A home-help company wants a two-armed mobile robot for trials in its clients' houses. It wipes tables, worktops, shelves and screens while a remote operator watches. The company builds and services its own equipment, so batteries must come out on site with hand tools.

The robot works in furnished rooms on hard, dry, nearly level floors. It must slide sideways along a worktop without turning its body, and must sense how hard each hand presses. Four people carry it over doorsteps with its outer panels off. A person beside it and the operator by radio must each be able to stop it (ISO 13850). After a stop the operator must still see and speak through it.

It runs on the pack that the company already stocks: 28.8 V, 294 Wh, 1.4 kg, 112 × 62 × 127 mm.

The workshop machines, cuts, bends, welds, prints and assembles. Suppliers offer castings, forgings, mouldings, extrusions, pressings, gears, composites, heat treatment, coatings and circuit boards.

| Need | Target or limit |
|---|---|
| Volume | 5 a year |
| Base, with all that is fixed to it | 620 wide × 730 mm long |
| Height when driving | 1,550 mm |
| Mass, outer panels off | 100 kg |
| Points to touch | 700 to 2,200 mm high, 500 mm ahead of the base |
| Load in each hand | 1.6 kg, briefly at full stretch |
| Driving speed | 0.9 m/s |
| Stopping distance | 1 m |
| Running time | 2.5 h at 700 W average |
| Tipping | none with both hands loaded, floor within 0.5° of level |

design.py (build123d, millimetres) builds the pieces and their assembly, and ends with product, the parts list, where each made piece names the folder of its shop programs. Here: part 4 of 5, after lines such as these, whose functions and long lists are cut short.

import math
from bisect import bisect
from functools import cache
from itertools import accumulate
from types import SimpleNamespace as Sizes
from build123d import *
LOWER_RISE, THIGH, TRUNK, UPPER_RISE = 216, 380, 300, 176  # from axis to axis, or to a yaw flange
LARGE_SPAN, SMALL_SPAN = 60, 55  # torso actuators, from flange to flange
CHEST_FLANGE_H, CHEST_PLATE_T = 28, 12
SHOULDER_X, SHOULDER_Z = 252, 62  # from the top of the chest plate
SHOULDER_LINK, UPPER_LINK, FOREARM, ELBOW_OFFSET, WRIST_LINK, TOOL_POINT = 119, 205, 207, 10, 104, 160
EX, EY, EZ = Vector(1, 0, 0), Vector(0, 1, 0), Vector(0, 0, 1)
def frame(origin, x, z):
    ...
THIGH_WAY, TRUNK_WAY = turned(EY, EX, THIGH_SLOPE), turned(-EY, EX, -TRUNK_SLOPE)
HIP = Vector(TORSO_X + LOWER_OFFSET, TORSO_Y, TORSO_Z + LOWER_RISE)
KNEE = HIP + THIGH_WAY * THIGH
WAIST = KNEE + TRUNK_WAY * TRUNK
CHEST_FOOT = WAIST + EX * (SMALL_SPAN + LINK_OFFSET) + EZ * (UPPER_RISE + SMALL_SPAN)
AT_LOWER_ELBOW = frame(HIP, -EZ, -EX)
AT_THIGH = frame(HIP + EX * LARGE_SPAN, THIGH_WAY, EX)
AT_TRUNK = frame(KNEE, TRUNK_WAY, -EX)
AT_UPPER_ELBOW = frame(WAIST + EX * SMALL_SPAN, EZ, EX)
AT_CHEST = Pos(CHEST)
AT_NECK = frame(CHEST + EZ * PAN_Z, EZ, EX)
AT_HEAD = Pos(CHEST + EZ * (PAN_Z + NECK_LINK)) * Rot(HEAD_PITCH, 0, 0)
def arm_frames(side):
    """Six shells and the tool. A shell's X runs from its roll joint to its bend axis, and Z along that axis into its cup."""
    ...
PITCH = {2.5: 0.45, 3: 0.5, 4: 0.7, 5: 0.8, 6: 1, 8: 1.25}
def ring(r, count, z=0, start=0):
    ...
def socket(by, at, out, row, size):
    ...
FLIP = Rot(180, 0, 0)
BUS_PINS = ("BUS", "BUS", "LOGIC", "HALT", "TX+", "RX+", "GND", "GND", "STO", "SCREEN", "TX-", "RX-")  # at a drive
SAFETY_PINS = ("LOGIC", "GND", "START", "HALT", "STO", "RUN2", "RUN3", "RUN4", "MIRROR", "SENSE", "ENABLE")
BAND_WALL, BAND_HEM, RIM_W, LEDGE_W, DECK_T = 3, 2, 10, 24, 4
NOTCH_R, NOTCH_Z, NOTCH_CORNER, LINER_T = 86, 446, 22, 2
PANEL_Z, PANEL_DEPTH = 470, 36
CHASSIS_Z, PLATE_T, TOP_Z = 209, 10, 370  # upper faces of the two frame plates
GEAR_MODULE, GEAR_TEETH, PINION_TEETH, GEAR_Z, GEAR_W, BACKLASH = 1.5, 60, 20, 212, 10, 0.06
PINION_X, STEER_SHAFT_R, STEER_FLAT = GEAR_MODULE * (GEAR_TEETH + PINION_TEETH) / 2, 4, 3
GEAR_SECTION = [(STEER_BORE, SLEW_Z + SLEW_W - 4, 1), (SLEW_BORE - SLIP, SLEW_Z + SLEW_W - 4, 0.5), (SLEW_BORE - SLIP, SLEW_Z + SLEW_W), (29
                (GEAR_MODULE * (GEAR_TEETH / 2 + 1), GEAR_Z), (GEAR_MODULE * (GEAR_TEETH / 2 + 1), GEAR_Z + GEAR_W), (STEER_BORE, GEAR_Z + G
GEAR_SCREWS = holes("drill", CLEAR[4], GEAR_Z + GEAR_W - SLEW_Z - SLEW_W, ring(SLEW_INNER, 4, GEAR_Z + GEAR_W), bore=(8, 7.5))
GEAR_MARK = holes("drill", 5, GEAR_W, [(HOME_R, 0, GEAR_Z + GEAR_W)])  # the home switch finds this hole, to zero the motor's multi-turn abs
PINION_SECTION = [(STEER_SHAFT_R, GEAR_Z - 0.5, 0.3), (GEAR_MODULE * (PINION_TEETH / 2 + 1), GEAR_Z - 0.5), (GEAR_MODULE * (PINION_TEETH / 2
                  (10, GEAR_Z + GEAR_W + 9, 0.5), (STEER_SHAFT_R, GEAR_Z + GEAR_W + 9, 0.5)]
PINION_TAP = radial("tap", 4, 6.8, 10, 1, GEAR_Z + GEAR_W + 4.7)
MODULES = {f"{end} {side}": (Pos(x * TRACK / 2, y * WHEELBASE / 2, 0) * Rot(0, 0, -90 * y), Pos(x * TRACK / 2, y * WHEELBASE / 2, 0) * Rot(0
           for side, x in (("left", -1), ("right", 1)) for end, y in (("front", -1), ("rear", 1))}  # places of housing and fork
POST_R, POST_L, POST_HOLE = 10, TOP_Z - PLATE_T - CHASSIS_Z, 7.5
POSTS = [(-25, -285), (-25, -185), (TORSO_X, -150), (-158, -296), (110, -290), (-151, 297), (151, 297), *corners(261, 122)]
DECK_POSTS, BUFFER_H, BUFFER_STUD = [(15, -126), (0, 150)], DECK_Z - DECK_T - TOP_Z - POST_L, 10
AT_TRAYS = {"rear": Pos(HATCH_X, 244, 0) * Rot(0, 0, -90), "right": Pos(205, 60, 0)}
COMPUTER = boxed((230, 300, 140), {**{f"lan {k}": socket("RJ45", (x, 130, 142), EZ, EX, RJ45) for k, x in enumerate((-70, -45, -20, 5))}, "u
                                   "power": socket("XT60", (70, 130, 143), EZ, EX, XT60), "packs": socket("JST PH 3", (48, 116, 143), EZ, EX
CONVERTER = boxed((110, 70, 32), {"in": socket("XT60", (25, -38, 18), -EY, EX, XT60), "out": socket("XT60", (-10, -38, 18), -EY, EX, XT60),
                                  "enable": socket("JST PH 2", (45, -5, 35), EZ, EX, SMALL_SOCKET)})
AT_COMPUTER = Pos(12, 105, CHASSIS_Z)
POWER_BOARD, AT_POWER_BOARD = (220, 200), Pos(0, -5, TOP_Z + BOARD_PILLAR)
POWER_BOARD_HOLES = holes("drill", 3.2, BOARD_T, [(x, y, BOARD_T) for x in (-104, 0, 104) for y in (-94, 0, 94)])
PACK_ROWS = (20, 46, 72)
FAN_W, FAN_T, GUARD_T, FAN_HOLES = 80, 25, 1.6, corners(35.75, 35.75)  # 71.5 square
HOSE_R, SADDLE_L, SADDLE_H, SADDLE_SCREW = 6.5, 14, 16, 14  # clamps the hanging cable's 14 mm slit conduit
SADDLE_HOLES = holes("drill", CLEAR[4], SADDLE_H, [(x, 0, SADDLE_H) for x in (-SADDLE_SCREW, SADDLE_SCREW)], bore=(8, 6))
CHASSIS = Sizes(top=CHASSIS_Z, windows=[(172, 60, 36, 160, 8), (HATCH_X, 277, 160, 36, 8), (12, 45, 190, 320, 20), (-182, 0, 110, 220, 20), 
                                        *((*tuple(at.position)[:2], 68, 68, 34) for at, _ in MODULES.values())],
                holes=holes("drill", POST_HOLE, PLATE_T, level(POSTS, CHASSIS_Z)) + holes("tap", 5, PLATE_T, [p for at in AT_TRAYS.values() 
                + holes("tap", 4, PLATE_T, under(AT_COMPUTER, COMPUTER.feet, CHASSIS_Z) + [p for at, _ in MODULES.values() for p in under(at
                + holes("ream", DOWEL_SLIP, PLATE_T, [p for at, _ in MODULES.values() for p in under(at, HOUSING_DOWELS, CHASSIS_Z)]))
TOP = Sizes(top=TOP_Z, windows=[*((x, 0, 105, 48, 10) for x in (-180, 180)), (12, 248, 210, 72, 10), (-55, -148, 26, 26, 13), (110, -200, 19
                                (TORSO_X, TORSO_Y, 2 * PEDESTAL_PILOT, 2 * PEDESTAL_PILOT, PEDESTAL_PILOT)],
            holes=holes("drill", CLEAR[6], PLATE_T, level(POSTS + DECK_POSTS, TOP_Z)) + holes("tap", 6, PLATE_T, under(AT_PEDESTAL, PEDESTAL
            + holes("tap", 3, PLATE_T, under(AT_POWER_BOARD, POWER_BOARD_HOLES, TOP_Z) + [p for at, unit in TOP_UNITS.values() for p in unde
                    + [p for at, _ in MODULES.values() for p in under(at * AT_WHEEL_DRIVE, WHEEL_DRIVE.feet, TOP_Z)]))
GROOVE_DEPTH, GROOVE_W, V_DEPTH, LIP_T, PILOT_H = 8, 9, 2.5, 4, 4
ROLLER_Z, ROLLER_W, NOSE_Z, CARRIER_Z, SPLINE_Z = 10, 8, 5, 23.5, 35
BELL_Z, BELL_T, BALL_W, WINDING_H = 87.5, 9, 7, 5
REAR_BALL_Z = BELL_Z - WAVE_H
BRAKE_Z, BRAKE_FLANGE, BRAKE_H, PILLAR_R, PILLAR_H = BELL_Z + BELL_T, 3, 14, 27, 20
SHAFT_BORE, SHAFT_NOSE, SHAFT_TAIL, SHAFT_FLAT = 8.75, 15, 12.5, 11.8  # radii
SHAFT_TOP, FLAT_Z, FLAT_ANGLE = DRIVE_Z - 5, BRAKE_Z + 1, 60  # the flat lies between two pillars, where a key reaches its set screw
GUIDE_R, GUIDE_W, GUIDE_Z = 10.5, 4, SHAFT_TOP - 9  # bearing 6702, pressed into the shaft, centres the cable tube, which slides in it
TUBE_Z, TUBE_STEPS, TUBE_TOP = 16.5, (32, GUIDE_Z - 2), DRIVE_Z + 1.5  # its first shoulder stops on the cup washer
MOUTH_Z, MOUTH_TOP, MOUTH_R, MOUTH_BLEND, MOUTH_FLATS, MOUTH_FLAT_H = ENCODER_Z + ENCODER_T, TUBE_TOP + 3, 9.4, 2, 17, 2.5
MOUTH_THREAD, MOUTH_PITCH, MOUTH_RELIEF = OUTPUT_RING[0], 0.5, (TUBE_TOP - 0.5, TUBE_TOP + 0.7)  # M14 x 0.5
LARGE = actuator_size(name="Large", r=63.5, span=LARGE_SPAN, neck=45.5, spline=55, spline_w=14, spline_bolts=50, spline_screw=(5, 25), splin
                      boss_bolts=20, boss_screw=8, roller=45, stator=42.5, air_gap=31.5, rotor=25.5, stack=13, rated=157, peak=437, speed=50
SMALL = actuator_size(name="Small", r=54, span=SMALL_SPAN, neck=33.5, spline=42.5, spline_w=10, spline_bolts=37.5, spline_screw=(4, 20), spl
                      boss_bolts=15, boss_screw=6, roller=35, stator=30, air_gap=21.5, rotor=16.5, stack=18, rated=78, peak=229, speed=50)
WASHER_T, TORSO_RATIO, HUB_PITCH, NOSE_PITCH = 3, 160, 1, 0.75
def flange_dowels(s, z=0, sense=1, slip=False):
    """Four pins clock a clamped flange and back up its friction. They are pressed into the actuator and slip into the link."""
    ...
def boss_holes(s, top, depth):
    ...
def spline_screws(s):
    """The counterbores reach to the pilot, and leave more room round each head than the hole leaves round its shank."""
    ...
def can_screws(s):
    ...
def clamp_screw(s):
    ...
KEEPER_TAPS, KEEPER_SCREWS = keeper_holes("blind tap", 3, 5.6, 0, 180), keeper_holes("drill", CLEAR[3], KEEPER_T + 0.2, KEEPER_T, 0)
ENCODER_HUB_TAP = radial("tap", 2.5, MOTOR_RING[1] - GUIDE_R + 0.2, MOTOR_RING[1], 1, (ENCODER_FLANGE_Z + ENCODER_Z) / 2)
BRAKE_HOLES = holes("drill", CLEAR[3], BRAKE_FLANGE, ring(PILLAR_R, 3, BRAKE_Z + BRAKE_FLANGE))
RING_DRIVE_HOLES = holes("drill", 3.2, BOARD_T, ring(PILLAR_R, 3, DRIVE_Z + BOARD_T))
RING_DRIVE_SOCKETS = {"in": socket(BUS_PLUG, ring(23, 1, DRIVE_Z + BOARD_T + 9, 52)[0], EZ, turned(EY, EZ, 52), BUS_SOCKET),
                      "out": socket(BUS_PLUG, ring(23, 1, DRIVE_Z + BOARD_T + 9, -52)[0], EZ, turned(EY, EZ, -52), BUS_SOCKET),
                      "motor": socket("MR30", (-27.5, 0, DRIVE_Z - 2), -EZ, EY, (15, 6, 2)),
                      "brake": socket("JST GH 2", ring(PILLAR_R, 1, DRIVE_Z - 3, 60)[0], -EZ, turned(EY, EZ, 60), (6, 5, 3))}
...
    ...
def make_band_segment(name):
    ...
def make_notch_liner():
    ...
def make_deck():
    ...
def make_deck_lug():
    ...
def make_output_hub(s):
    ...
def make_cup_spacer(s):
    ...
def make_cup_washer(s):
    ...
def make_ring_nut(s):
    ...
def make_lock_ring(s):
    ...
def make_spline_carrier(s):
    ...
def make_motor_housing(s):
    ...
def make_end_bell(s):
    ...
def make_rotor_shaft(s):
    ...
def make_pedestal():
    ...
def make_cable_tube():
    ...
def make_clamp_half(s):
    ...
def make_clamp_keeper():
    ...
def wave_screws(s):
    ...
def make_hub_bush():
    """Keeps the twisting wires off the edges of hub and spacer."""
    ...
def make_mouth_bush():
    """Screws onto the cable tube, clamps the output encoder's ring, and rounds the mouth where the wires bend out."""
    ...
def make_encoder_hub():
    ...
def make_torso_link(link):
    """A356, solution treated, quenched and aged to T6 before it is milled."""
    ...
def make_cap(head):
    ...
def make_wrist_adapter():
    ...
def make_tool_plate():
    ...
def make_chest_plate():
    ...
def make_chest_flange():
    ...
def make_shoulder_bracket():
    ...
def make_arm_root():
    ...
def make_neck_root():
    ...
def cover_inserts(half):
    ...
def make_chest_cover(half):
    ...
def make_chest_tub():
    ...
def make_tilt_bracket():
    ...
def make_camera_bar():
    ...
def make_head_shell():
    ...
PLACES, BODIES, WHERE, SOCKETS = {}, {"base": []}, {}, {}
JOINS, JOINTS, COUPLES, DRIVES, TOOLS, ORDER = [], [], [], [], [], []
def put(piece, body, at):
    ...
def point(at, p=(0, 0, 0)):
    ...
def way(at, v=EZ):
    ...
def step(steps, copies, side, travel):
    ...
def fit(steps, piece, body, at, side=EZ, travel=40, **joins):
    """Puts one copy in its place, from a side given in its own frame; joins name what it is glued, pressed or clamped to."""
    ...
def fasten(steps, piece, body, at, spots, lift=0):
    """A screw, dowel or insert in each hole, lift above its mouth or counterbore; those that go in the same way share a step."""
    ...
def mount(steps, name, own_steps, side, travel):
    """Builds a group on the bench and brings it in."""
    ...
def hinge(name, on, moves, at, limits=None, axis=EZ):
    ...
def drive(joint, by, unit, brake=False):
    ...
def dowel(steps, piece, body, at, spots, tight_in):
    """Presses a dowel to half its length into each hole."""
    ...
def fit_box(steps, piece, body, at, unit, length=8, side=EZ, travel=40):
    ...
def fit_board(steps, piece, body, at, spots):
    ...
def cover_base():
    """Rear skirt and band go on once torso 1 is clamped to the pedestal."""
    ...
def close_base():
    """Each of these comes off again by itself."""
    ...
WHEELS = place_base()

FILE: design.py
def torso_actuator(joint, s, at, out, held_by, turns):
    """Builds one actuator on the bench; its housing lies at at, on the body held_by, and its output at out, on the body turns."""
    steps, rotor, n, z = [], joint + " rotor", s.name, s.spline_top

    def bearing(to, piece, at, inner_body, outer_body, side, travel):
        return step(to, [put(piece + " inner ring", inner_body, at), put(piece + " outer ring", outer_body, at)], way(at, side), travel)

    # The gear comes first, open end up: the circular spline slips over the round cup's teeth in plain view.
    carrier = fit(steps, n + " spline carrier", held_by, at)
    sealed = []
    nut = fit(sealed, n + " ring nut", turns, out)
    fit(sealed, n + " grease seal", turns, out, press=nut)
    mount(steps, joint + " nut", sealed, way(at, -EZ), 30)
    rollers = bearing(steps, n + " roller bearing", at * Pos(0, 0, ROLLER_Z), held_by, turns, -EZ, 25)
    fit(steps, n + " lock ring", held_by, at, -EZ)
    hub = fit(steps, n + " output hub", turns, out, -EZ)
    fit(steps, n + " cup spacer", turns, out)
    cup = fit(steps, n + " flexspline", turns, out)
    tubing = []
    washer = fit(tubing, n + " cup washer", turns, out)
    fit(tubing, "Cable tube", turns, out, press=washer)
    mount(steps, joint + " tube", tubing, way(at), 40)
    fasten(steps, f"Screw M{s.boss_screw}x25", turns, out, boss_holes(s, s.washer_z + WASHER_T, 0))
    fit(steps, "Hub bush", turns, out, -EZ, glue=hub)
    fit(steps, n + " circular spline", held_by, at)
    # The wave generator enters the meshed splines last, on the motor, whose shaft is turned slowly while it has no brake.
    motor, spindle, spun = [], [], at * Rot(0, 0, FLAT_ANGLE)
    housing = fit(motor, n + " motor housing", held_by, at)
    stator = fit(motor, n + " stator", held_by, at, travel=50, glue=housing)
    shaft = fit(spindle, n + " rotor shaft", rotor, spun)
    magnets = fit(spindle, n + " rotor", rotor, spun, travel=60, glue=shaft)
    front = bearing(spindle, "Front bearing", at * Pos(0, 0, z + 4), rotor, held_by, -EZ, 20)
    rear = bearing(spindle, "Rear bearing", at * Pos(0, 0, REAR_BALL_Z), rotor, held_by, EZ, 35)
    mount(motor, rotor, spindle, way(at), 70)
    fit(motor, "Wave spring", held_by, at * Pos(0, 0, REAR_BALL_Z + BALL_W))
    bell = fit(motor, n + " end bell", held_by, at)
    fit(motor, "Lead bush", held_by, at * Pos(-s.lead_r, 0, 0), press=bell)
    fasten(motor, "Sunk screw M3x8", held_by, at, can_screws(s), -0.1)
    wave = fit(motor, n + " wave generator", rotor, spun, -EZ)
    fasten(motor, "Screw M3x8", rotor, spun, wave_screws(s))
    mount(steps, joint + " motor", motor, way(at), 100)
    fasten(steps, "Screw M{}x{}".format(*s.spline_screw), held_by, at, spline_screws(s))
    guide = bearing(steps, "Guide bearing", at * Pos(0, 0, GUIDE_Z), turns, rotor, EZ, 25)
    fit(steps, "Brake hub", rotor, spun, glue=shaft)
    brake = step(steps, [put("Brake", held_by, at), put("Brake disc", rotor, spun)], way(at), 40)[0]
    for h in BRAKE_HOLES:
        fit(steps, "Pillar 20", held_by, at * Pos(h.at), travel=12)
    encoder = []
    ring_hub = fit(encoder, "Encoder hub", rotor, spun)
    fit(encoder, "Motor encoder ring", rotor, spun, glue=ring_hub)
    mount(steps, joint + " encoder", encoder, way(at), 25)
    fit(steps, "Set screw M2.5x8", rotor, spun * frame((SHAFT_FLAT + 8, 0, ENCODER_HUB_TAP[0].at.Z), EY, EX), travel=20)
    fit(steps, "Output encoder ring", turns, out)
    fit(steps, "Mouth bush", turns, out)
    board = fit(steps, "Ring drive", held_by, at)
    fasten(steps, "Screw M3x6", held_by, at, RING_DRIVE_HOLES)
    dowel(steps, "Dowel 4x8", turns, out, flange_dowels(s), hub)
    dowel(steps, "Dowel 4x8", held_by, at, flange_dowels(s, s.span, -1), housing)
    JOINS.extend([[front[0], shaft, "press"], [rear[0], shaft, "press"], [front[1], housing, "glue"], [guide[1], shaft, "press"]])
    JOINS.extend([[rollers[0], carrier, "press"], [rollers[1], hub, "press"]])  # push fits without oversize, which lock ring and ring nut clamp endwise
    SOCKETS[board] = RING_DRIVE_SOCKETS
    drive(joint, (stator, magnets), s, brake=True)
    return Sizes(joint=joint, size=s, at=at, out=out, steps=steps, hub=hub, housing=housing, stator=stator, brake=brake, board=board, wave=wave, cup=cup, held_by=held_by, turns=turns)


def band_clamp(a, link, on_output):
    """Draws an actuator's flange and a link's together; its wedge faces the actuator."""
    body, at, flange = (a.turns, a.at, a.hub) if on_output else (a.held_by, a.at * Pos(0, 0, a.size.span) * FLIP, a.housing)
    in_well = body == a.turns and a.held_by == "base"
    joint = -EX if in_well else -EY if a.size is SMALL else at.y_axis.direction
    places = [frame(at.position, joint * side, at.z_axis.direction) for side in (1, -1)]
    first, second = sorted(places, key=lambda place: way(place, EY)[2])
    halves = [fit(ORDER, a.size.name + " clamp half", body, place, EY, 70, clamp=flange) for place in (first, second)]
    JOINS.extend([half, link, "clamp"] for half in halves)
    if in_well or a.joint == "torso 4":  # the hidden half goes on from the open side and slides round in the groove
        ORDER[-2].update({"turn": {"at": point(at), "axis": way(at), "angle": 180}, "from": way(second, EY)})
    for place in (first, second):
        fasten(ORDER, "Screw M4x16", body, place, clamp_screw(a.size))
    if in_well:  # the rear screw comes through the well's wall
        ORDER[-2]["travel"] = NOTCH_R + 30
    if a.size is SMALL:
        fit(ORDER, "Clamp keeper", body, places[0], EX)
        fasten(ORDER, "Button screw M3x6", body, places[0], KEEPER_SCREWS)


def place_torso():
    # joint, size, place, whether its motor lies in the link below, the body above with its piece and place, axis, and the controller's range
    chain = [("torso 1", LARGE, AT_LOWER_ELBOW * LOWER_ELBOW.flanges[1][1] * FLIP, True, "lower elbow", "Lower elbow", AT_LOWER_ELBOW, EZ, (-90, 90)),
             ("torso 2", LARGE, frame(HIP, THIGH_WAY, EX), False, "thigh", "Thigh link", AT_THIGH, EX, (-2, 118)),
             ("torso 3", LARGE, frame(KNEE, -THIGH_WAY, EX), True, "trunk", "Trunk link", AT_TRUNK, EX, (-148, 2)),
             ("torso 4", SMALL, frame(WAIST + EX * SMALL_SPAN, -TRUNK_WAY, -EX), True, "upper elbow", "Upper elbow", AT_UPPER_ELBOW, EX, (-45, 105)),
             ("torso 5", SMALL, frame(CHEST_FOOT, EX, -EZ), True, "chest", "Chest flange", AT_CHEST * AT_CHEST_FLANGE, EZ, (-90, 90))]
    below, body_below, built = "Pedestal-1", "base", []
    for (joint, s, at, motor_below, body, piece, place, axis, limits), clocked in zip(chain, (EX, EZ, TRUNK_WAY, EZ, EX)):
        a = torso_actuator(joint, s, at, frame(at.position, clocked, at.z_axis.direction), *((body_below, body) if motor_below else (body, body_below)))
        onward = way(at, -EZ if motor_below else EZ)
        mount(ORDER, joint + " actuator", a.steps, onward, 90)
        band_clamp(a, below, not motor_below)
        if body_below == "base":
            cover_base()
        below = step(ORDER, [put(piece, body, place)], onward, 90)[0]
        band_clamp(a, below, motor_below)
        hinge(joint, body_below, body, Pos(at.position), limits, axis)
        hinge(joint + " rotor", a.held_by, joint + " rotor", Pos(at.position), axis=axis)
        COUPLES.append({"follows": joint + " rotor", "drive": joint, "ratio": -TORSO_RATIO if motor_below else TORSO_RATIO, "between": [a.wave, a.cup], "unit": True})
        body_below = body
        built.append(a)
    return built


def cap_torso():
    """The caps go on once the cables are threaded and tied."""
    for link, body, place in ((LOWER_ELBOW, "lower elbow", AT_LOWER_ELBOW), (THIGH_LINK, "thigh", AT_THIGH), (TRUNK_LINK, "trunk", AT_TRUNK), (UPPER_ELBOW, "upper elbow", AT_UPPER_ELBOW)):
        for head, at in link.heads:
            seat = place * at * AT_CAP
            if link is LOWER_ELBOW:  # its tip reaches into the well
                ORDER.append({"put": [put(head.cap, body, seat)], "path": [way(seat, EZ * 15), [0, 0, 300]]})
            else:
                fit(ORDER, head.cap, body, seat)
            fasten(ORDER, "Screw M3x16", body, seat, cap_screws(head))
    fasten(ORDER, "Button screw M3x6", "upper elbow", AT_UPPER_ELBOW, ELBOW_PLUG)


TORSO = place_torso()


def ring_joint(joint, a, on, at_case, moves, at_output, piece, place, limits, axis=EZ, screws=None, root_screws=None):
    """An actuator goes into the link before it, the next link goes over it, and a ring covers the screws."""
    case, output = step(ORDER, [put(a.name + " actuator", on, at_case), put(a.name + " actuator output", moves, at_output)], way(at_output), 32)
    fasten(ORDER, "Sunk screw M3x8", on, at_case, root_screws or cuff_screws(a), -0.1)
    link = step(ORDER, [put(piece, moves, place)], way(at_output), 32)[0]
    fasten(ORDER, "Sunk screw M3x8", moves, at_output, screws or cuff_screws(a), -0.1)
    cover, held = (put("Neck ring", on, at_case), "Neck shell-1") if screws else (put(a.ring + " joint ring", moves, at_output), link)
    ORDER.append({"put": [cover], "in_place": "opened"})
    JOINS.append([cover, held, "clamp"])
    SOCKETS[case] = SOCKETS[output] = FLAT_SOCKET
    hinge(joint, on, moves, at_output, limits, axis)
    drive(joint, (case, output), a)
    return Sizes(case=case, output=output, link=link)

def place_arm(side, name):
    at, on, joints = arm_frames(side), "chest", []
    at_case = AT_CHEST * AT_ARM_ROOTS[side]
    for k, (shell, body, limit) in enumerate(zip(ARM_SHELLS, ("shoulder", "upper arm", "elbow", "forearm", "wrist", "hand"), (None, 133, None, 150, None, 115))):
        near, far = (at[k] * end for end in ((at_cup(shell), AT_ROLL) if limit else (AT_ROLL, at_cup(shell))))
        bent = round(Vector(way(at[k - 1], EX)).get_signed_angle(Vector(way(near, EX)), Vector(way(near)))) if limit else 0
        actuator = SHOULDER if k < 2 else shell.bend if limit else shell.roll
        limits = (-limit - bent, limit - bent) if limit else ROLL_RANGE
        joints.append(ring_joint(f"{name} {k + 1}", actuator, on, at_case, f"{name} {body}", near, shell.name, at[k], limits, root_screws=None if k else ARM_ROOT_SCREWS))
        on, at_case = f"{name} {body}", far
    body, flange = name + " tool", at[6]
    joints.append(ring_joint(name + " 7", LITTLE, on, at_case, body, flange, "Wrist adapter", flange, ROLL_RANGE))
    sensing = [{"put": [joints[-1].link]}]
    sensor = fit(sensing, "Force sensor", body, flange)
    fasten(sensing, "Screw M3x8", body, flange, ADAPTER_HOLES)
    k = next(k for k, s in enumerate(ORDER) if s.get("put") == [joints[-1].link])
    ORDER[k:k + 1] = [{"group": name + " sensor", "steps": sensing}, {**ORDER[k], "put": [f"@{name} sensor"]}]
    SOCKETS[sensor] = SENSOR_SOCKET
    plate = fit(ORDER, "Tool plate", body, flange)
    fasten(ORDER, "Screw M3x8", body, flange, TOOL_PLATE_HOLES)
    shank = fit(ORDER, "Sponge holder", body, flange) if side > 0 else with_inserts("Wiper base", body, flange, DOME_INSERTS, EZ, 40)
    fit(ORDER, "Thumb screw", body, flange * frame((0, -TOOL_FLAT - THUMB_L, THUMB_Z), EX, -EY))
    if side > 0:
        fit(ORDER, "Sponge", body, flange, glue=shank)
    else:
        holder = fit(ORDER, "Wiper holder", body, flange)
        fasten(ORDER, "Screw M3x20", body, flange, DOME_SCREWS)
        pad = step(ORDER, [put("Wiper plate", body, flange * AT_PAD)], way(flange, (STEM_END - STEM_START).normalized()), 30)[0]
        fit(ORDER, "Wiping cloth", body, flange * AT_PAD, -EZ, 30)  # its hem stretches over the plate
        JOINS.append([pad, holder, "glue"])
    TOOLS.append({"on": plate, "at": point(flange, EZ * TOOL_POINT), "payload_kg": ARM_PAYLOAD})
    return Sizes(name=name, side=side, joints=joints, frames=at, sensor=sensor)


def with_inserts(piece, body, at, spots, side, travel):
    steps = []
    cover = fit(steps, piece, body, at)
    JOINS.extend([insert, cover, "press"] for insert in fasten(steps, "Insert M3x4", body, at, spots))  # knurled inserts, melted in
    mount(ORDER, piece.lower(), steps, way(at, side), travel)
    return cover


def place_chest():
    at = AT_CHEST
    plate = fit(ORDER, "Chest plate", "chest", at)
    fasten(ORDER, "Screw M5x20", "chest", at, CHEST_FLANGE_SCREWS)
    dowel(ORDER, "Dowel 4x10", "chest", at, SHOULDER_DOWELS, plate)
    for side in (-1, 1):
        fit(ORDER, "Shoulder bracket", "chest", at * AT_BRACKETS[side], EY)
        fasten(ORDER, "Screw M6x25", "chest", at * AT_BRACKETS[side], BRACKET_SCREWS)
        fit(ORDER, "Arm root", "chest", at * AT_ARM_ROOTS[side], -EZ)
        fasten(ORDER, "Screw M5x16", "chest", at * AT_ARM_ROOTS[side], ARM_ROOT_HOLES)
        fit_box(ORDER, "Arm controller", "chest", at * AT_ARM_CONTROLLERS[side], ARM_CONTROLLER)
    fit(ORDER, "Neck root", "chest", at * AT_NECK_ROOT, -EZ)
    fasten(ORDER, "Screw M4x12", "chest", at * AT_NECK_ROOT, NECK_ROOT_HOLES)
    for piece, place, unit in (("USB hub", AT_USB_HUB, USB_HUB), ("Neck controller", AT_NECK_CONTROLLER, NECK_CONTROLLER), ("Network switch", AT_LAN_SWITCH, LAN_SWITCH)):
        fit_box(ORDER, piece, "chest", at * place, unit)
    fit_board(ORDER, "Chest board", "chest", at * AT_CHEST_BOARD, CHEST_BOARD_HOLES)


def place_head():
    at = AT_HEAD
    pan = ring_joint("neck pan", LITTLE, "chest", AT_CHEST * AT_NECK_ROOT, "neck", AT_NECK * AT_ROLL, "Neck shell", AT_NECK, (-90, 90))
    tilt = ring_joint("neck tilt", LITTLE, "neck", AT_NECK * at_cup(NECK_SHELL), "head", at * AT_TILT, "Tilt bracket", at * AT_TILT, (-55, 35), -EZ, TILT_SCREWS)
    steps = []
    fit(steps, "Camera bar", "head", at)
    for place in AT_CAMERAS:
        SOCKETS[fit(steps, "Camera", "head", at * place)] = CAMERA_SOCKET
        fit(steps, "Lens", "head", at * place * Rot(90, 0, 0))
    fasten(steps, "Screw M3x10", "head", at, CAMERA_SCREWS)
    fit_box(steps, "Inertial unit", "head", at * AT_IMU, IMU)
    fit_box(steps, "Speakerphone", "head", at * AT_SPEAKER, SPEAKER)
    mount(ORDER, "camera bar", steps, way(at), 30)
    fasten(ORDER, "Screw M4x12", "head", at, BAR_SCREWS)
    with_inserts("Head shell", "head", at, NAPE_INSERTS, -EY, 120)
    fasten(ORDER, "Screw M3x8", "head", at, CHIN_SCREWS)
    fit(ORDER, "Status lamp", "head", at * AT_LAMP, -EY, 10, glue="Head shell-1")
    fit(ORDER, "Head back", "head", at, EY)
    fasten(ORDER, "Screw M3x8", "head", at, NAPE_SCREWS)
    return pan, tilt


def close_chest():
    fit(ORDER, "Cable saddle", "chest", AT_CHEST * AT_CHEST_SADDLE)
    fasten(ORDER, "Screw M4x16", "chest", AT_CHEST * AT_CHEST_SADDLE, SADDLE_HOLES)
    for half, side in (("front", -EY), ("rear", EY)):
        with_inserts(f"Chest {half} cover", "chest", AT_CHEST, cover_inserts(half), side, 120)
        fasten(ORDER, "Screw M3x16", "chest", AT_CHEST, cover_inserts(half), CHEST_PLATE_T)
    ORDER.append({"put": [put("Chest tub", "chest", AT_CHEST)], "path": [[0, 0, -70], [-40, 29, 0]]})
    fasten(ORDER, "Button screw M3x8", "chest", AT_CHEST, TUB_SCREWS)


place_chest()
cap_torso()
PAN, TILT = place_head()
ARMS = [place_arm(-1, "left"), place_arm(1, "right")]
close_chest()
close_base()


# ================================================================ wiring
# VCHG   48 V 7 A from the socket in the band; each pack has its own charger module, 33.6 V 1.5 A, which reads the pack's thermistor
# VBAT   six packs, 28.8 V, 60 A in all, each through a 15 A fuse and a switching regulator that blocks reverse current and holds its pack to 10 A, whatever the others' charge
#        the regulators run only with the key on, and tell the computer over SMBus each pack's voltage, current and charge; a blown fuse reads as no voltage
# VSYS   VBAT through the key's relay K1: computer 16 A; LOGIC 2 A for safety controller, radio stop, tilt sensor, relay coils, the drives' logic and both fans
#        AUX 2 A for the router, and up the hanging cable for network switch, USB hub and the arm and neck controllers with their sensors, so that a stopped robot still sees and speaks
# VMOT   VSYS through K2 and K3 in series, precharged by K4: left, right and torso BUS, 20 A each, and the converter, 12 A
#        the packs' regulators block braking current, so the chopper takes it from 34.5 V on, up to 1.5 kW
# +24V   converter, 12.5 A, up the hanging cable to the chest board: arms 5 A each, neck 3 A
# Button and radio each open two channels of the safety controller. It drops HALT, a wire to all nine drives and to the arm and neck controllers; a broken wire stops them too.
# Arms and neck ramp down in 0.2 s. After 0.3 s it drops ENABLE, which turns their converter off whatever the controllers do; sold without brakes, they short their windings and sink slowly.
# Torso and wheels ramp down, the wheels at 0.7 m/s2; after 1.5 s it drops STO, K2 and K3, and their brakes close.
# Turning the key on to START resets it, if the mirror contacts of K2 and K3 show both open and VMOT has fallen.
# A wheel drive runs its module's two motors, their encoders, the brake and the home switch. A ring drive runs its stator and brake and reads both encoder rings.
# EtherCAT runs in three chains from the computer, as two screened twisted pairs. The safety controller heads the left one: it takes the torso's angles and the wheels' speeds from the drives, and reports a stop.
# The computer's fourth port goes to the router, which joins it to the chest, to the operator by radio, and to the service socket.
# Arm and neck actuators, force sensors and the inertial unit share flat cables that pass each joint by its slip ring. Cameras and speakerphone hang on USB.
HARNESSES = []
WHEEL_CUT = {"wheel motor": [123], "slip ring": [150], "steering motor": [90], "home switch": [90, 105]}
CUT = {**{f"{module} {name}": lengths for module in MODULES for name, lengths in WHEEL_CUT.items()}, "left wheel feed": [180, 190, 155, 225], "left wheel link": [185],
       "tilt sensor": [150], "safety fieldbus": [280], "converter enable": [240], "pack data": [215], "router supply": [90, 215], "router network": [250],
       "right wheel feed": [180, 200, 455, 230], "right wheel link": [185], "rear packs": [195, 125, 200, 165, 160, 220, 120], "right packs": [115, 145, 130, 160, 175, 180],
       "computer supply": [230, 130], "converter supply": [310, 90], "brake chopper": [225], "safety controller": [205], "radio stop": [80], "key switch": [95, 190], "charge socket": [185, 105],
       "fan 1": [115, 275], "fan 2": [130, 275], "torso 1 motor": [27], "torso 1 brake": [26], "torso 2 motor": [27], "torso 2 brake": [26], "torso 3 motor": [27], "torso 3 brake": [26],
       "torso 4 motor": [23], "torso 4 brake": [26], "torso 5 motor": [23], "torso 5 brake": [26], "torso feed": [195, 175, 455, 180], "torso 1 to torso 2": [515, 435, 165],
       "torso 2 to torso 3": [385], "torso 3 to torso 4": [155, 435, 225], "left arm supply": [125], "left arm network": [240], "left link 1": [115], "left link 2": [220], "left link 3": [200],
       "left link 4": [220], "left link 5": [100], "left link 6": [125], "left force sensor": [55], "right arm supply": [190], "right arm network": [330], "right arm root": [110],
       "right link 1": [115], "right link 2": [220], "right link 3": [200], "right link 4": [220], "right link 5": [100], "right link 6": [125], "right force sensor": [55], "neck supply": [85],
       "switch and hub supply": [65, 220], "neck network": [60], "neck root": [130], "neck link 1": [110], "inertial unit": [73], "status lamp": [75], "head": [290, 80, 59, 49, 57, 80, 59],
       "hanging cable": [545, 940, 205, 155, 275, 95, 220, 245, 105, 145, 245, 210], "stop button": [225, 150], "left arm root": [110], "torso 4 to torso 5": [170, 440]}  # free lengths from end to hold to end
FLAT_CABLE, FIELD_PAIRS = {"kind": "FFC 20-way 0.5 pitch"}, (("TX+", "orange"), ("TX-", "white"), ("RX+", "green"), ("RX-", "blue"))
BUS_CORES = {"BUS": ("AWG16 red PTFE", 10), "GND": ("AWG16 black PTFE", 10), "LOGIC": ("AWG24 yellow PTFE", 0.5), "HALT": ("AWG24 grey PTFE", 0.03), "STO": ("AWG24 violet PTFE", 0.1)}
BUS_WIRES = [(net, k, k, *BUS_CORES[net]) for k, net in enumerate(BUS_PINS, 1) if net in BUS_CORES]
BUS_PAIRS, JACK_PAIRS = [BUS_PINS.index(net) + 1 for net, _ in FIELD_PAIRS], (1, 2, 3, 6)
HEAVY_CONTACTS = {"amps": 12.5, "mm2": 1.5}  # Micro-Fit+ and Mini-Fit Plus


def straight(size, amps, first=1, **colours):
    """Wires from each pin to the pin of the same number."""
    return [(net, k, k, size.format(colour), amps) for k, (net, colour) in enumerate(colours.items(), first)]


def plug(copy, name, **more):
    at, s = WHERE[copy], SOCKETS[copy][name] if isinstance(name, str) else name
    return {"on": copy, "by": s.by, "at": point(at, s.at), "out": way(at, s.out), "row": way(at, s.row), **more}


def header(ref, board="Power board-1", **more):
    return {"board": board, "ref": ref, "keyed": "labelled", **more}


def bus_plug(copy, name, **more):
    return plug(copy, name, keyed="labelled", **HEAVY_CONTACTS, **more)


def data_cable(a, b, first=BUS_PAIRS, second=BUS_PAIRS):
    """Ethernet of 100 ohms; its screen goes to the shell of an RJ45 and to the SCREEN pin of a bus plug."""
    return {"kind": "4x0.08 screened twisted-pair robot cable", "d": 3.6, "from": a, "to": b, "cores": [[net, str(i), str(j), colour, 0.02] for (net, colour), i, j in zip(FIELD_PAIRS, first, second)]}


def steps_with(copy, steps=ORDER):
    for k, s in enumerate(steps):
        if found := (steps, k) if copy in s.get("put", ()) else steps_with(copy, s.get("steps", ())):
            return found


def tied(on, at, d, way_in=None):
    """Sticks a mount on a piece once that is in place, and ties a bundle to it along the mount's x."""
    (steps, k), stuck = steps_with(on), []
    pad = fit(stuck, "Tie mount", next(b for b in BODIES if on in BODIES[b]), at, travel=10, glue=on)
    steps.insert(k + 1, {"put": [pad], "path": way_in} if way_in else stuck[0])
    return {"tie": pad, "at": point(at, EZ * (MOUNT_H + d / 2)), "along": way(at, EX)}


def tied_on_top(x, y, d, along=EY):
    return tied("Top plate-1", frame((x, y, TOP_Z), along, EZ), d)


def through(at, *spots):
    return [point(at, p) for p in spots]


def harness(name, after, ends, holds, runs, wires=(), cables=()):
    """A run names ends and holds, with points between them, and may end in a dictionary that gives its cover."""
    lengths, laid = iter(CUT.get(name, ())), []
    for run in runs:
        *stops, last = [s for s in run if not isinstance(s, dict)]
        via = [v for s in stops for v in ([s, next(lengths, 0)] if isinstance(s, str) else [list(s)])] + [last]
        laid.append({"via": via, **run[-1]} if isinstance(run[-1], dict) else via)
    HARNESSES.append({"name": name, "after": after, "ends": ends, "holds": holds, "runs": laid, "wires": list(wires), "cables": list(cables)})


def between(a, b, wires):
    return [[net, f"{a}.{i}", f"{b}.{j}", size, amps] for net, i, j, size, amps in wires]


def lead(name, after, start, route, end, wires=(), cable=None, **cover):
    """A harness without branches."""
    holds = {f"hold {k}": s for k, s in enumerate(route) if isinstance(s, dict)}
    run = ["a", *(f"hold {k}" if isinstance(s, dict) else s for k, s in enumerate(route)), "b", cover]
    harness(name, after, {"a": start, "b": end}, holds, [run], between("a", "b", wires), [{**cable, "from": "a", "to": "b"}] if cable else ())


def wire_wheels():
    # Encoder supply, its differential data and the brake are three twisted pairs in a screen of their own, whose drain takes the tenth ring and pin.
    cores = straight("{} 0.75 mm2", 8, U="brown", V="orange", W="blue") + straight("{} 0.14 mm2", 0.3, 4, **{"VENC": "red", "GND": "black", "SD+": "white", "SD-": "green", "BRAKE": "violet", "RETURN": "grey"})
    wheel = {"kind": "3x0.75+6x0.14 screened twisted-pair cable", "d": WHEEL_LOOM_D, "cores": [[net, str(i), str(j), colour, amps] for net, i, j, colour, amps in cores]}
    steering = straight("AWG20 {} PTFE", 2.5, U="brown", V="orange", W="blue") + straight("AWG26 {} PTFE", 0.1, 4, **{"VENC": "red", "GND": "black", "SD+": "white", "SD-": "green"})
    for m in WHEELS:
        lead(m.name + " wheel motor", "@top plate", plug(m.motor, "motor", **HEAVY_CONTACTS), through(m.at_fork, (45, 0, 137), (25, 0, 155), (5, 0, 174)), plug(m.rotor, "rotor"), cable=wheel)
        lead(m.name + " slip ring", "@top plate", plug(m.capsule, "stator"), through(m.at, (35, -30, 297), (60, -38, 322), (85, -37, 340)), plug(m.drive, "wheel", **HEAVY_CONTACTS), cable=wheel)
        lead(m.name + " steering motor", "@top plate", plug(m.steer, "motor"), through(m.at, (72, 50, 324), (102, 42, 340)), plug(m.drive, "steer"), steering, cover="braid")
        route = [point(m.at, (25, -36, 266)), {"tie": m.steer, "at": point(m.at, (PINION_X, -22.2, 290)), "along": list(EZ)}, point(m.at, (88, -25, 330))]
        lead(m.name + " home switch", "@top plate", plug(m.home, "lead"), route, plug(m.drive, "home"), straight("AWG26 {}", 0.02, LOGIC="brown", GND="blue", HOME="black"), cover="sleeve")
    fieldbus = {-1: [(-228, 115, 448), (-228, 85, 400), tied_on_top(-228, 55, 3.6)], 1: [(-28, 222, 440), (40, 130, 485), (125, 48, 465), (165, 45, 400), tied_on_top(198, 45, 3.6, EX)]}
    for n, (front, rear), side, name in zip((1, 2), (WHEELS[:2], WHEELS[2:]), (-1, 1), ("left", "right")):
        inlet, outlet = bus_plug(front.drive, "in"), bus_plug(front.drive, "out")
        x = inlet["at"][0]
        feed(name + " wheel feed", "Safety controller-1", n, inlet, {"power": tied_on_top(side * 190, -55, 6), "data": fieldbus[side][-1]},
             [["board", (side * 112, -100, 432), (side * 170, -98, 395), "power", (side * 192, -10, 362), (side * 192, -10, 312), (x, -36, 292), "drive", {"cover": "braid"}],
              ["fieldbus", *fieldbus[side][:-1], "data", (side * 224, 20, 380), (side * 218, 5, 355), (side * 208, -4, 300), (x, -36, 282), "drive"]])
        lead(name + " wheel link", "@top plate", outlet, [(outlet["at"][0], 0, 268)], bus_plug(rear.drive, "in"), BUS_WIRES, data_cable("a", "b"), cover="braid")


def feed(name, after, n, inlet, holds, runs):
    """Supply and stop lines from the power board, and EtherCAT from the computer, meet in the plug of a chain's first drive."""
    source = ("Safety controller-1", "out") if n == 1 else ("Computer-1", f"lan {n - 1}")
    ends = {"board": header(f"J{14 + n}", **HEAVY_CONTACTS), "fieldbus": plug(*source, keyed="labelled"), "drive": inlet}
    wires = [(f"BUS{n}>BUS" if net == "BUS" else net, k, *rest) for k, (net, _, *rest) in enumerate(BUS_WIRES, 1)]
    harness(name, after, ends, holds, runs, between("board", "drive", wires), [data_cable("fieldbus", "drive", JACK_PAIRS)])


def wire_packs():
    at, (w, l, _), after = AT_COMPUTER, COMPUTER.size, "Safety controller-1"
    holds = {"rear": {"low": tied("Computer-1", at * frame((-90, l / 2, 100), EZ, EY), 8.8), "high": tied_on_top(-112, 160, 8.8)}, "right": {"low": tied("Computer-1", at * frame((w / 2, -80, 90), EZ, EX), 8.8)}}
    for (name, tray), side, first in zip(AT_TRAYS.items(), (-1, 1), (1, 4)):
        ends, runs, wires = {}, [["low", (-78, 262, 372), (-92, 225, 398), "high"]] * (side < 0), []
        for k, row in enumerate(PACK_ROWS):
            n, cell, y = first + k, f"pack {k + 1}", AT_POWER_BOARD.position.Y + row
            ends.update({cell: plug(f"Battery-{n}", "power", keyed="labelled"), f"J{n}": header(f"J{n}", out=[side, 0, 0])})
            runs += [[cell, point(tray, (-28 if side < 0 else -42, 45 * k - 72, 242)), "low"], ["high", (-165 + 12 * k, y + 28, 396), f"J{n}"] if side < 0 else ["low", (146, 6 * k, 362), (152 + 4 * k, y - 10, 396), f"J{n}"]]
            wires += between(cell, f"J{n}", straight("AWG16 {} silicone", 10, **{"GND": "black", f"CELL{n}": "red"}) + straight("AWG22 {} PTFE", 0.01, 3, **{f"NTC{n}": "white"}))
        harness(name + " packs", after, ends, holds[name], runs, wires)


def wire_base():
    safety = "Safety controller-1"
    lead("computer supply", safety, header("J12"), [(86, 10, 448), (84, 90, 430), tied_on_top(82, 150, 9), (82, 215, 408)], plug("Computer-1", "power", keyed="labelled"),
         straight("AWG12 {} silicone", 16, GND="black", PC="red"), cover="twisted")
    lead("converter supply", safety, header("J18"), [(82, -80, 450), (104, -10, 468), (110, 70, 430), tied_on_top(108, 130, 7), (108, 178, 386)], plug("Converter-1", "in", keyed="labelled"),
         straight("AWG14 {} silicone", 12, GND="black", ARMS="red"), cover="twisted")
    lead("brake chopper", safety, header("J19"), [(105, -30, 445), (148, 75, 460)], plug("Brake chopper-1", "rail", keyed="labelled"), straight("AWG12 {} silicone", 3, GND="black", DUMP="red"), cover="twisted")
    colours = ("red", "black", "green", "grey", "violet", "orange", "yellow", "brown", "blue", "white", "pink")
    lead("safety controller", safety, header("J10"), [(-45, 62, 425), (-145, 130, 432)], plug(safety, "board", keyed="labelled"), straight("AWG24 {}", 0.4, **dict(zip(SAFETY_PINS, colours))), cover="sleeve")
    channels = dict(TEST1="yellow", STOP1="orange", TEST2="white", STOP2="blue")
    lead("radio stop", safety, plug(safety, "radio"), [(-205, 202, 420)], plug("Radio stop-1", "stop"), straight("AWG24 {}", 0.1, LOGIC="red", GND="black", **channels), cover="sleeve")
    lead("tilt sensor", safety, plug(safety, "tilt"), [(-230, 205, 425), (-208, 262, 420)], plug("Tilt sensor-1", "safety"), straight("AWG24 {}", 0.05, LOGIC="red", GND="black", CANH="yellow", CANL="green"), cover="twisted")
    lead("safety fieldbus", safety, plug("Computer-1", "lan 0", keyed="labelled"), [(-62, 228, 425), (-115, 190, 468), (-185, 152, 465)], plug(safety, "in", keyed="labelled"), cable=data_cable("a", "b", JACK_PAIRS, JACK_PAIRS))
    lead("converter enable", safety, header("J20"), [(70, 104, 445), (160, 165, 452)], plug("Converter-1", "enable"), straight("AWG24 {}", 0.02, ENABLE="pink", GND="black"), cover="twisted")
    lead("pack data", safety, header("J8"), [(24, 115, 422), (52, 200, 418)], plug("Computer-1", "packs"), straight("AWG26 {}", 0.01, SDA="white", GND="black", SCL="green"), cover="twisted")
    lead("router supply", "@band", header("J21"), [(-86, 108, 412), tied_on_top(-88, 140, 3), (-135, 215, 480)], plug("Router-1", "power", after="@band"), straight("AWG22 {}", 0.25, AUX="red", GND="black"), cover="twisted")
    lead("router network", "@band", plug("Computer-1", "lan 3", keyed="labelled"), [(12, 232, 440), (-40, 205, 488), (-90, 220, 487)], plug("Router-1", "computer", keyed="labelled", after="@band"),
         cable={"kind": "Cat6 slim patch cable", "d": 3.8})
    terminals = socket("solder", (0, 0, -PANEL_DEPTH), -EZ, EX, None)
    for name, start, route, wires in (
            ("Stop button", plug(safety, "button"), [(-150, 178, 440), (-30, 166, 440), {"tie": f"Post-{len(POSTS + DECK_POSTS)}", "at": [0, DECK_POSTS[1][1] + POST_R + 2, 470], "along": [0, 0, 1]}, (30, 210, 490)], straight("AWG24 {}", 0.1, **channels)),
            ("Key switch", header("J9"), [(46, 104, 412), tied_on_top(56, 150, 3), (66, 200, 440), (100, 245, 466)], straight("AWG22 {}", 0.1, KEY="red", ON="white", START="green")),
            ("Charge socket", header("J7"), [(100, 105, 440), (150, 160, 432), tied("Converter-1", WHERE["Converter-1"] * Pos(20, -20, CONVERTER.size[2]), 4.5), (160, 245, 450)],
             straight("AWG18 {} silicone", 7, GND="black", CHARGE="red"))):
        lead(name.lower(), "@band", start, route, plug(name + "-1", terminals, pitch=5, after=name + "-1"), wires, cover="twisted")
    for k, side in enumerate((-1, 1)):
        x = 46 * side - 17
        route = [((x - 36 + 13 * k) / 2, 108, 422), tied_on_top(x, 150, 3), (side * 50, 215, 452), (side * 60, 270, 385), (side * 60, 280, 350)]
        lead(f"fan {k + 1}", "@rear skirt", header(f"J{13 + k}"), route, plug(f"Fan-{k + 1}", socket("lead", (side * 10, FAN_W / 2, 14), EY, EX, None)), straight("AWG26 {}", 0.1, **{f"FAN{k + 1}": "red", "GND": "black"}), cover="twisted")


def down_the_tube(a):
    """Along a torso joint's axis, from its ring drive to its output flange."""
    return through(a.at, *((0, 0, z) for z in (TUBE_TOP + 8, 70, -PILOT_H - 10)))


def wire_torso():
    for a in TORSO:
        s = a.size
        lead(a.joint + " motor", a.board, plug(a.stator, socket("lead", (-s.lead_r, 0, s.stack_z + s.stack + WINDING_H), EZ, EY, None)), through(a.at, (-s.lead_r, 0, BRAKE_Z)), plug(a.board, "motor", fitted_in_place=True),
             straight("AWG20 {} PTFE", 7, U="brown", V="orange", W="blue"), cover="sleeve")
        lead(a.joint + " brake", a.board, plug(a.brake, socket("lead", ring(PILLAR_R, 1, BRAKE_Z + BRAKE_FLANGE, 98)[0], EZ, EX, None)), through(a.at, *ring(PILLAR_R + 2, 1, BRAKE_Z + 10, 78)), plug(a.board, "brake"),
             straight("AWG28 {} PTFE", 0.25, BRAKE="red", RETURN="black"))
    post = {"tie": "Post-2", "at": list(Vector(POSTS[1]) + (-POST_R - TORSO_LOOM_D / 2, 0, 305)), "along": [0, 0, -1]}
    feed("torso feed", "@torso 1 actuator", 3, bus_plug(TORSO[0].board, "in"), {"post": post, "data": tied_on_top(-32, 135, 3.6)},
         [["board", (-56, -118, 428), (-55, -148, 365), "post"], ["fieldbus", (-12, 215, 428), "data", (-50, 60, 445), (-48, -90, 448), (-48, -146, 365), "post"],
          ["post", (-62, -203, 256), (-110, -215, 270), "drive", {"cover": "braid"}]])


def wire_torso_bus():
    """One lead from drive to drive, alone in each 12 mm bore. Its bare contacts are threaded as the torso is built up, and it is tied with half of the joint's range twisted in."""
    one, two, three, four, five = TORSO

    def inlet(a):
        return bus_plug(a.board, "in", fitted_in_place=True)

    def outlet(a):
        return bus_plug(a.board, "out", fitted_in_place=True)

    def loop(link, at, head, side):
        """From a plug out into the link's tube, through a tie and back over the bore."""
        return [*through(at, (42, side * 25, 97), (78, side * 30, 60)), tied(link, at * at_pad(head) * Rot(0, 0, 90), TORSO_LOOM_D), *through(at, (78, -side * 28, 55), (28, -side * 2, 91))]

    def hop(name, after, start, route, end):
        lead(name, after, start, route, end, BUS_WIRES, data_cable("a", "b"), cover="braid")

    hip, knee = (AT_THIGH * at for _, at in THIGH_LINK.heads)
    route = [*through(one.at, (30, -38, 185), (8, -10, 215), (-10, 14, 180)), *down_the_tube(one), tied("Lower elbow-1", AT_LOWER_ELBOW * at_pad(ELBOW_HEAD), TORSO_LOOM_D),
             point(AT_LOWER_ELBOW, (30, 0, 46)), *down_the_tube(two)[::-1], *loop("Thigh link-1", hip, LARGE_HEAD, 1)[::-1]]
    hop("torso 1 to torso 2", "Thigh link-1", outlet(one), route, inlet(two))
    hop("torso 2 to torso 3", "@torso 3 actuator", outlet(two), through(AT_THIGH, (45, -20, 99), (THIGH / 2, -20, 95), (THIGH - 45, -20, 99)), inlet(three))
    past_the_lip = [way(AT_TRUNK, move) for move in (EZ * 10, EX * -40, EZ * 100)]
    route = [*loop("Thigh link-1", knee, LARGE_HEAD, -1), *down_the_tube(three), point(AT_TRUNK, (30, 0, 50)), tied("Trunk link-1", AT_TRUNK * at_pad(LARGE_HEAD), TORSO_LOOM_D, past_the_lip),
             *through(AT_TRUNK, (TRUNK - 110, -10, 88), (TRUNK - 48, -18, 102))]
    hop("torso 3 to torso 4", "@torso 4 actuator", outlet(three), route, inlet(four))
    route = [*loop("Trunk link-1", AT_TRUNK * TRUNK_LINK.heads[1][1], SMALL_HEAD, -1), *down_the_tube(four), point(AT_UPPER_ELBOW, (25, 0, 55))]
    hop("torso 4 to torso 5", "@torso 5 actuator", outlet(four), route, inlet(five))


def wire_shells(name, joints, shells, frames):
    for k, (a, b, shell, at) in enumerate(zip(joints, joints[1:], shells, frames)):
        route = through(at, *((x, 0, (z0 + z1) / 2) for x, _, z0, z1, *_ in shell.rows[2:-2]))
        lead(f"{name} link {k + 1}", a.output, plug(a.output, "bus"), route[::-1] if k % 2 else route, plug(b.case, "bus"), cable=FLAT_CABLE)

def wire_chest():
    at, switch, neck = AT_CHEST, "Network switch-1", "Neck controller-1"
    network = straight("AWG26 {} PTFE", 0.02, **dict(FIELD_PAIRS))

    def supply(net, amps):
        """GND lies between HALT and the supplies."""
        return [(net, 1, 1, "AWG20 red silicone", amps), ("AUX", 2, 2, "AWG22 yellow silicone", 0.2), ("GND", 3, 3, "AWG20 black silicone", amps), ("HALT", 4, 4, "AWG22 grey silicone", 0.01)]

    for k, arm in enumerate(ARMS):
        controller, side, x = f"Arm controller-{k + 1}", arm.side, AT_ARM_CONTROLLERS[arm.side].position.X
        lead(arm.name + " arm supply", "Chest board-1", header(f"J{k + 2}", "Chest board-1"), through(at, (-60 + 30 * k, 66, -54), (x - 7, 87, -25)), plug(controller, "power", keyed="labelled"),
             supply(arm.name.upper(), 4.2), cover="twisted")
        lead(arm.name + " arm network", "Chest board-1", plug(switch, f"lan {k + 1}", keyed="labelled"), through(at, (-112, 9 * k, -48), (-70, 40, -72), (x, 80, -62), (x + 8, 87, -25)), plug(controller, "lan"), network, cover="twisted")
        lead(arm.name + " arm root", controller, plug(controller, "bus"), through(at, *((side * u, v, SHOULDER_Z) for u, v in ((60, 20), (72, 2), (90, -8 * side), (104, -12 * side)))), plug(arm.joints[0].case, "bus"), cable=FLAT_CABLE)
        wire_shells(arm.name, arm.joints, ARM_SHELLS, arm.frames)
        lead(arm.name + " force sensor", arm.joints[6].output, plug(arm.joints[6].output, "bus"), through(arm.frames[6], (20, 0, 32)), plug(arm.sensor, "bus"), cable=FLAT_CABLE)
    lead("neck supply", "Chest board-1", header("J4", "Chest board-1"), through(at, (-72, 18, -54)), plug(neck, "power", keyed="labelled"), supply("NECK", 1), cover="twisted")
    ends = {"board": header("J5", "Chest board-1"), "switch": plug(switch, "power"), "hub": plug("USB hub-1", "power")}
    runs = [["board", *through(at, (-108, 36, -46)), "switch", {"cover": "twisted"}], ["board", *through(at, (-75, 78, -52), (-50, 88, -20), (-47, 88, 6), (-30, 94, 40), (-10, 93, 56)), "hub", {"cover": "sleeve"}]]
    wires = [w for k, unit in enumerate(("switch", "hub")) for w in between("board", unit, [("AUX", 1 + k, 1, "AWG24 red", 0.4), ("GND", 3 + k, 2, "AWG24 black", 0.4)])]
    harness("switch and hub supply", "Chest board-1", ends, {}, runs, wires)
    lead("neck network", switch, plug(switch, "lan 3", keyed="labelled"), through(at, (-103, 10, -48)), plug(neck, "lan"), network, cover="twisted")
    lead("neck root", neck, plug(neck, "bus"), through(at, (-15, 0, -17), (-2, 0, -5), (6, 0, 20), (16, 0, 44)), plug(PAN.case, "bus"), cable=FLAT_CABLE)
    wire_shells("neck", [PAN, TILT], [NECK_SHELL], [AT_NECK])
    lead("inertial unit", TILT.output, plug(TILT.output, "bus"), through(AT_HEAD * AT_TILT, *((x, 0, TILT_WAY[0].at.Z) for x in (LITTLE.seat, BAR_Z + 5))), plug("Inertial unit-1", "bus", after="@camera bar"),
         cable=FLAT_CABLE, dressed=True)
    lead("status lamp", "Status lamp-1", plug("Status lamp-1", socket("lead", (0, LAMP[1] / 2, LAMP[2] / 2), EY, EX, None)), through(AT_HEAD, (-4, -12, 102), (-14, -15, 80)), plug("Speakerphone-1", "lamp"),
         straight("AWG28 {}", 0.03, LAMP="red", GND="black"))
    units, ends, runs, cables = ("Camera-1", "Speakerphone-1", "Camera-2"), {}, [["nape", *through(at, (0, 60, 262), (0, 108, 200), (0, 85, 135)), "slot", {"cover": "ties"}]], []
    for k, unit in enumerate(units):
        ends.update({f"head {k}": plug(unit, "usb"), f"hub {k}": plug("USB hub-1", f"usb {k}", keyed="labelled")})
        runs += [[f"head {k}", *through(AT_HEAD, (26 * (k - 1), 2, EYE_Z)), "nape"], ["slot", f"hub {k}"]]
        cables.append({"kind": "USB flex cable", "d": 3.2, "from": f"head {k}", "to": f"hub {k}", "amps": 0.6})
    holds = {"nape": tied("Camera bar-1", AT_HEAD * frame((0, BAR_TAIL - 10, BAR_Z), EY, EZ), 6.7), "slot": {"at": point(at, (0, 70, DIP_Z + 6)), "along": [0, 0, 1]}}
    harness("head", "@camera bar", ends, holds, runs, cables=cables)


def wire_hanging_cable():
    """Supplies, stop line, network and USB for the chest hang behind the torso, above the deck. Their conduit is slit and the saddles open, so no plug is threaded through anything."""
    ends = {"converter": plug("Converter-1", "out", keyed="labelled"), "aux": header("J11"), "lan": plug("Router-1", "chest", keyed="labelled"), "usb": plug("Computer-1", "usb"),
            "board": header("J1", "Chest board-1"), "logic": header("J6", "Chest board-1"), "switch": plug("Network switch-1", "lan 0", keyed="labelled"), "hub": plug("USB hub-1", "host")}
    saddles = {name: f"Cable saddle-{k}" for k, name in enumerate(("chest", "thigh", "base"), 1)}
    holds = {name: {"by": saddle, "after": saddle, "at": point(WHERE[saddle], EZ * HOSE_R), "along": way(WHERE[saddle], EY)} for name, saddle in saddles.items()}
    holds["gather"] = {"tie": f"Post-{len(POSTS + DECK_POSTS)}", "at": [0, DECK_POSTS[1][1] - POST_R - CHEST_LOOM_D / 2, 484], "along": [0, 0, 1]}
    holds["branch"] = {"at": [-30, 10, 452], "along": [0, 1, 0]}
    lower = [(-72, -122, 580), (-95, -60, 600), (-120, 10, 570), (-125, 45, 610), (-105, -10, 650), (-55, -80, 665), (5, -85, 668)]
    upper = [(30, 60, 715), (8, 150, 742), (28, 245, 770), (24, 275, 900), (12, 240, 1045), (4, 150, 1105), (0, 60, 1086)]
    runs = [["base", *lower, "thigh", {"cover": "conduit 10"}], ["thigh", *upper, "chest", {"cover": "conduit 10"}], ["branch", (-55, -70, 455), (-68, -118, 474), "base", {"cover": "braid"}],
            ["gather", (-6, 110, 452), "branch", {"cover": "braid"}], ["converter", (108, 232, 395), (85, 190, 480), (28, 140, 518), "gather"], ["aux", (-14, 44, 432), "branch"], ["lan", (-110, 205, 500), (-30, 142, 518), "gather"],
            ["usb", (42, 228, 440), (45, 185, 505), (20, 148, 516), "gather"],
            ["chest", *through(AT_CHEST, (-12, 72, -34), (-32, 72, -60)), "board"], ["chest", *through(AT_CHEST, (-20, 80, -40), (-70, 84, -60)), "logic"],
            ["chest", *through(AT_CHEST, (-14, 60, -28), (-30, 15, -56), (-80, -18, -72), (-115, -18, -60)), "switch"], ["chest", *through(AT_CHEST, (16, 62, -24), (18, 20, -40), (8, 25, -72), (0, 54, -62)), "hub"]]
    wires = between("converter", "board", straight("AWG16 {} PTFE", 12.5, **{"GND": "black", "+24V": "red"})) + between("aux", "logic", straight("AWG22 {} PTFE", 1.2, AUX="yellow", GND="black") + straight("AWG24 {} PTFE", 0.03, 3, HALT="grey"))
    cables = [data_cable("lan", "switch", JACK_PAIRS, (1, 2, 3, 4)), {"kind": "USB 3 active flex cable, with a repeater in its plug", "d": 3.6, "from": "usb", "to": "hub", "amps": 0.1}]
    harness("hanging cable", "Chest board-1", ends, holds, runs, wires, cables)


wire_wheels()
wire_packs()
wire_base()
wire_torso()
wire_torso_bus()
wire_chest()
wire_hanging_cable()


# ================================================================ the product
ALUMINIUM, HARD_ALUMINIUM, CAST, SHEET = "aluminium 6061-T6", "aluminium 7075-T6", "aluminium A356", "aluminium 5052-H32"
STEEL, STEEL_PLATE, STEEL_SHEET, BRASS = "alloy steel 42CrMo4", "mild steel S235", "galvanised steel DX51D", "brass C360"
WHITE, BLACK, DYED, ANODISED, BARE = "#ecebef paint", "#0e0e10 paint", "#1b1b1e plastic", "black anodised", "aluminium"


def thread(male, d, pitch, start, end):
    return {"male": male, "d": d, "pitch": pitch, "from": list(start), "to": list(end)}


def hub_thread(s, male):
    return [thread(male, 2 * s.hub_thread, HUB_PITCH, EZ * GROOVE_W, EZ * (ROLLER_Z + ROLLER_W - (0.5 if male else 2)))]


def nose_thread(s, male):
    return [thread(male, 2 * s.nose_thread, NOSE_PITCH, EZ * (NOSE_Z + 0.5 * male), EZ * (ROLLER_Z - 1.2 * male))]


def mouth_thread(male):
    return [thread(male, 2 * MOUTH_THREAD, MOUTH_PITCH, EZ * (MOUTH_Z - 0.7 * male), EZ * (TUBE_TOP if male else MOUTH_RELIEF[0]))]


def panel_thread(d, male):
    return [thread(male, d, 1, EZ * (0 if male else -BAND_WALL), EZ * (-PANEL_DEPTH if male else -BAND_WALL - 5))]


def pillar_threads(height, stud):
    return [thread(True, 3, PITCH[3], EZ * 0, EZ * -stud), thread(False, 3, PITCH[3], EZ * height, EZ * (height - 6))]


def made(name, material, finish, **more):
    return {"folder": name.lower().replace(" ", "_"), "material": material, "finish": finish, **more}


def bought(name, grams, material, finish, taps=(), threads=()):
    listed = [thread(False, h.d, PITCH[h.d], h.at, h.at + h.along * h.depth) for h in taps] + list(threads)
    return {"bought": name, "grams": grams, "material": material, "finish": finish, **({"threads": listed} if listed else {})}


def copies(name, shape):
    return [at * shape for at in PLACES[name]]


REACHING = {"torso 2": 60, "torso 3": -90, "torso 4": 35, "left 1": 70, "right 1": -70, "left 2": -14, "right 2": 14, "left 4": 10, "right 4": -10, "left 6": -65, "right 6": 52, "neck tilt": 10}


def stroke(side):
    return {joint: angle * side for joint, angle in {"torso 1": 8, "torso 5": 12, "left 3": -15, "right 3": -15, "left 5": 10, "right 5": 10, "left 7": -15, "right 7": 25, "neck pan": 20}.items()}


def steered(angle):
    return {name + " steer": angle for name in MODULES}


if __name__ == "__main__":
    assembly = Compound(children=[
        *copies("Chassis plate", make_frame_plate(CHASSIS)),  # Chassis plate
        *copies("Top plate", make_frame_plate(TOP)),  # Top plate
        *copies("Post", make_post()),  # Post
        *copies("Battery tray", make_battery_tray()),  # Battery tray
        *copies("Pedestal", make_pedestal()),  # Pedestal
        *copies("Fork crown", make_fork_crown()),  # Fork crown
        *copies("Fork leg", make_fork_leg()),  # Fork leg
        *copies("Wheel hub", make_wheel_hub()),  # Wheel hub
        *copies("Steering housing", make_steering_housing()),  # Steering housing
        *copies("Steering gear", make_gear(GEAR_SECTION, GEAR_TEETH, GEAR_SCREWS + GEAR_MARK)),  # Steering gear
        *copies("Steering pinion", make_gear(PINION_SECTION, PINION_TEETH, PINION_TAP)),  # Steering pinion
        *copies("Front skirt", make_skirt(False)),  # Front skirt
        *copies("Rear skirt", make_skirt(True)),  # Rear skirt
        *copies("Side door", make_side_door()),  # Side door
        *copies("Rear hatch", make_rear_hatch()),  # Rear hatch
        *copies("Front left band", make_band_segment("Front left band")),  # Front left band
        *copies("Front right band", make_band_segment("Front right band")),  # Front right band
        *copies("Rear left band", make_band_segment("Rear left band")),  # Rear left band
        *copies("Rear right band", make_band_segment("Rear right band")),  # Rear right band
        *copies("Notch liner", make_notch_liner()),  # Notch liner
        *copies("Deck", make_deck()),  # Deck
        *copies("Deck lug", make_deck_lug()),  # Deck lug
        *copies("Power board", make_bare_board(POWER_BOARD, POWER_BOARD_HOLES)),  # Power board
        *copies("Chest board", make_bare_board(CHEST_BOARD, CHEST_BOARD_HOLES)),  # Chest board
        *copies("Large output hub", make_output_hub(LARGE)),  # Large output hub
        *copies("Large ring nut", make_ring_nut(LARGE)),  # Large ring nut
        *copies("Large spline carrier", make_spline_carrier(LARGE)),  # Large spline carrier
        *copies("Large lock ring", make_lock_ring(LARGE)),  # Large lock ring
        *copies("Large motor housing", make_motor_housing(LARGE)),  # Large motor housing
        *copies("Large clamp half", make_clamp_half(LARGE)),  # Large clamp half
        *copies("Large cup spacer", make_cup_spacer(LARGE)),  # Large cup spacer
        *copies("Large cup washer", make_cup_washer(LARGE)),  # Large cup washer
        *copies("Large end bell", make_end_bell(LARGE)),  # Large end bell
        *copies("Large rotor shaft", make_rotor_shaft(LARGE)),  # Large rotor shaft
        *copies("Small output hub", make_output_hub(SMALL)),  # Small output hub
        *copies("Small ring nut", make_ring_nut(SMALL)),  # Small ring nut
        *copies("Small spline carrier", make_spline_carrier(SMALL)),  # Small spline carrier
        *copies("Small lock ring", make_lock_ring(SMALL)),  # Small lock ring
        *copies("Small motor housing", make_motor_housing(SMALL)),  # Small motor housing
        *copies("Small clamp half", make_clamp_half(SMALL)),  # Small clamp half
        *copies("Clamp keeper", make_clamp_keeper()),  # Clamp keeper
        *copies("Small cup spacer", make_cup_spacer(SMALL)),  # Small cup spacer
        *copies("Small cup washer", make_cup_washer(SMALL)),  # Small cup washer
        *copies("Small end bell", make_end_bell(SMALL)),  # Small end bell
        *copies("Small rotor shaft", make_rotor_shaft(SMALL)),  # Small rotor shaft
        *copies("Cable tube", make_cable_tube()),  # Cable tube
        *copies("Encoder hub", make_encoder_hub()),  # Encoder hub
        *copies("Lower elbow", make_torso_link(LOWER_ELBOW)),  # Lower elbow
        *copies("Thigh link", make_torso_link(THIGH_LINK)),  # Thigh link
        *copies("Trunk link", make_torso_link(TRUNK_LINK)),  # Trunk link
        *copies("Upper elbow", make_torso_link(UPPER_ELBOW)),  # Upper elbow
        *copies("Elbow cap", make_cap(ELBOW_HEAD)),  # Elbow cap
        *copies("Large cap", make_cap(LARGE_HEAD)),  # Large cap
        *copies("Small cap", make_cap(SMALL_HEAD)),  # Small cap
        *copies("Chest flange", make_chest_flange()),  # Chest flange
        *copies("Chest plate", make_chest_plate()),  # Chest plate
        *copies("Shoulder bracket", make_shoulder_bracket()),  # Shoulder bracket
        *copies("Arm root", make_arm_root()),  # Arm root
        *copies("Neck root", make_neck_root()),  # Neck root
        *copies("Tilt bracket", make_tilt_bracket()),  # Tilt bracket
        *copies("Camera bar", make_camera_bar()),  # Camera bar
        *copies("Wrist adapter", make_wrist_adapter()),  # Wrist adapter
        *copies("Tool plate", make_tool_plate()),  # Tool plate
        *copies("Chest front cover", make_chest_cover("front")),  # Chest front cover
        *copies("Chest rear cover", make_chest_cover("rear")),  # Chest rear cover
        *copies("Hub bush", make_hub_bush()),  # Hub bush
        *copies("Mouth bush", make_mouth_bush()),  # Mouth bush
        *copies("Chest tub", make_chest_tub()),  # Chest tub
        *copies("Cable saddle", make_cable_saddle()),  # Cable saddle
        *copies("Head shell", make_head_shell()),  # Head shell
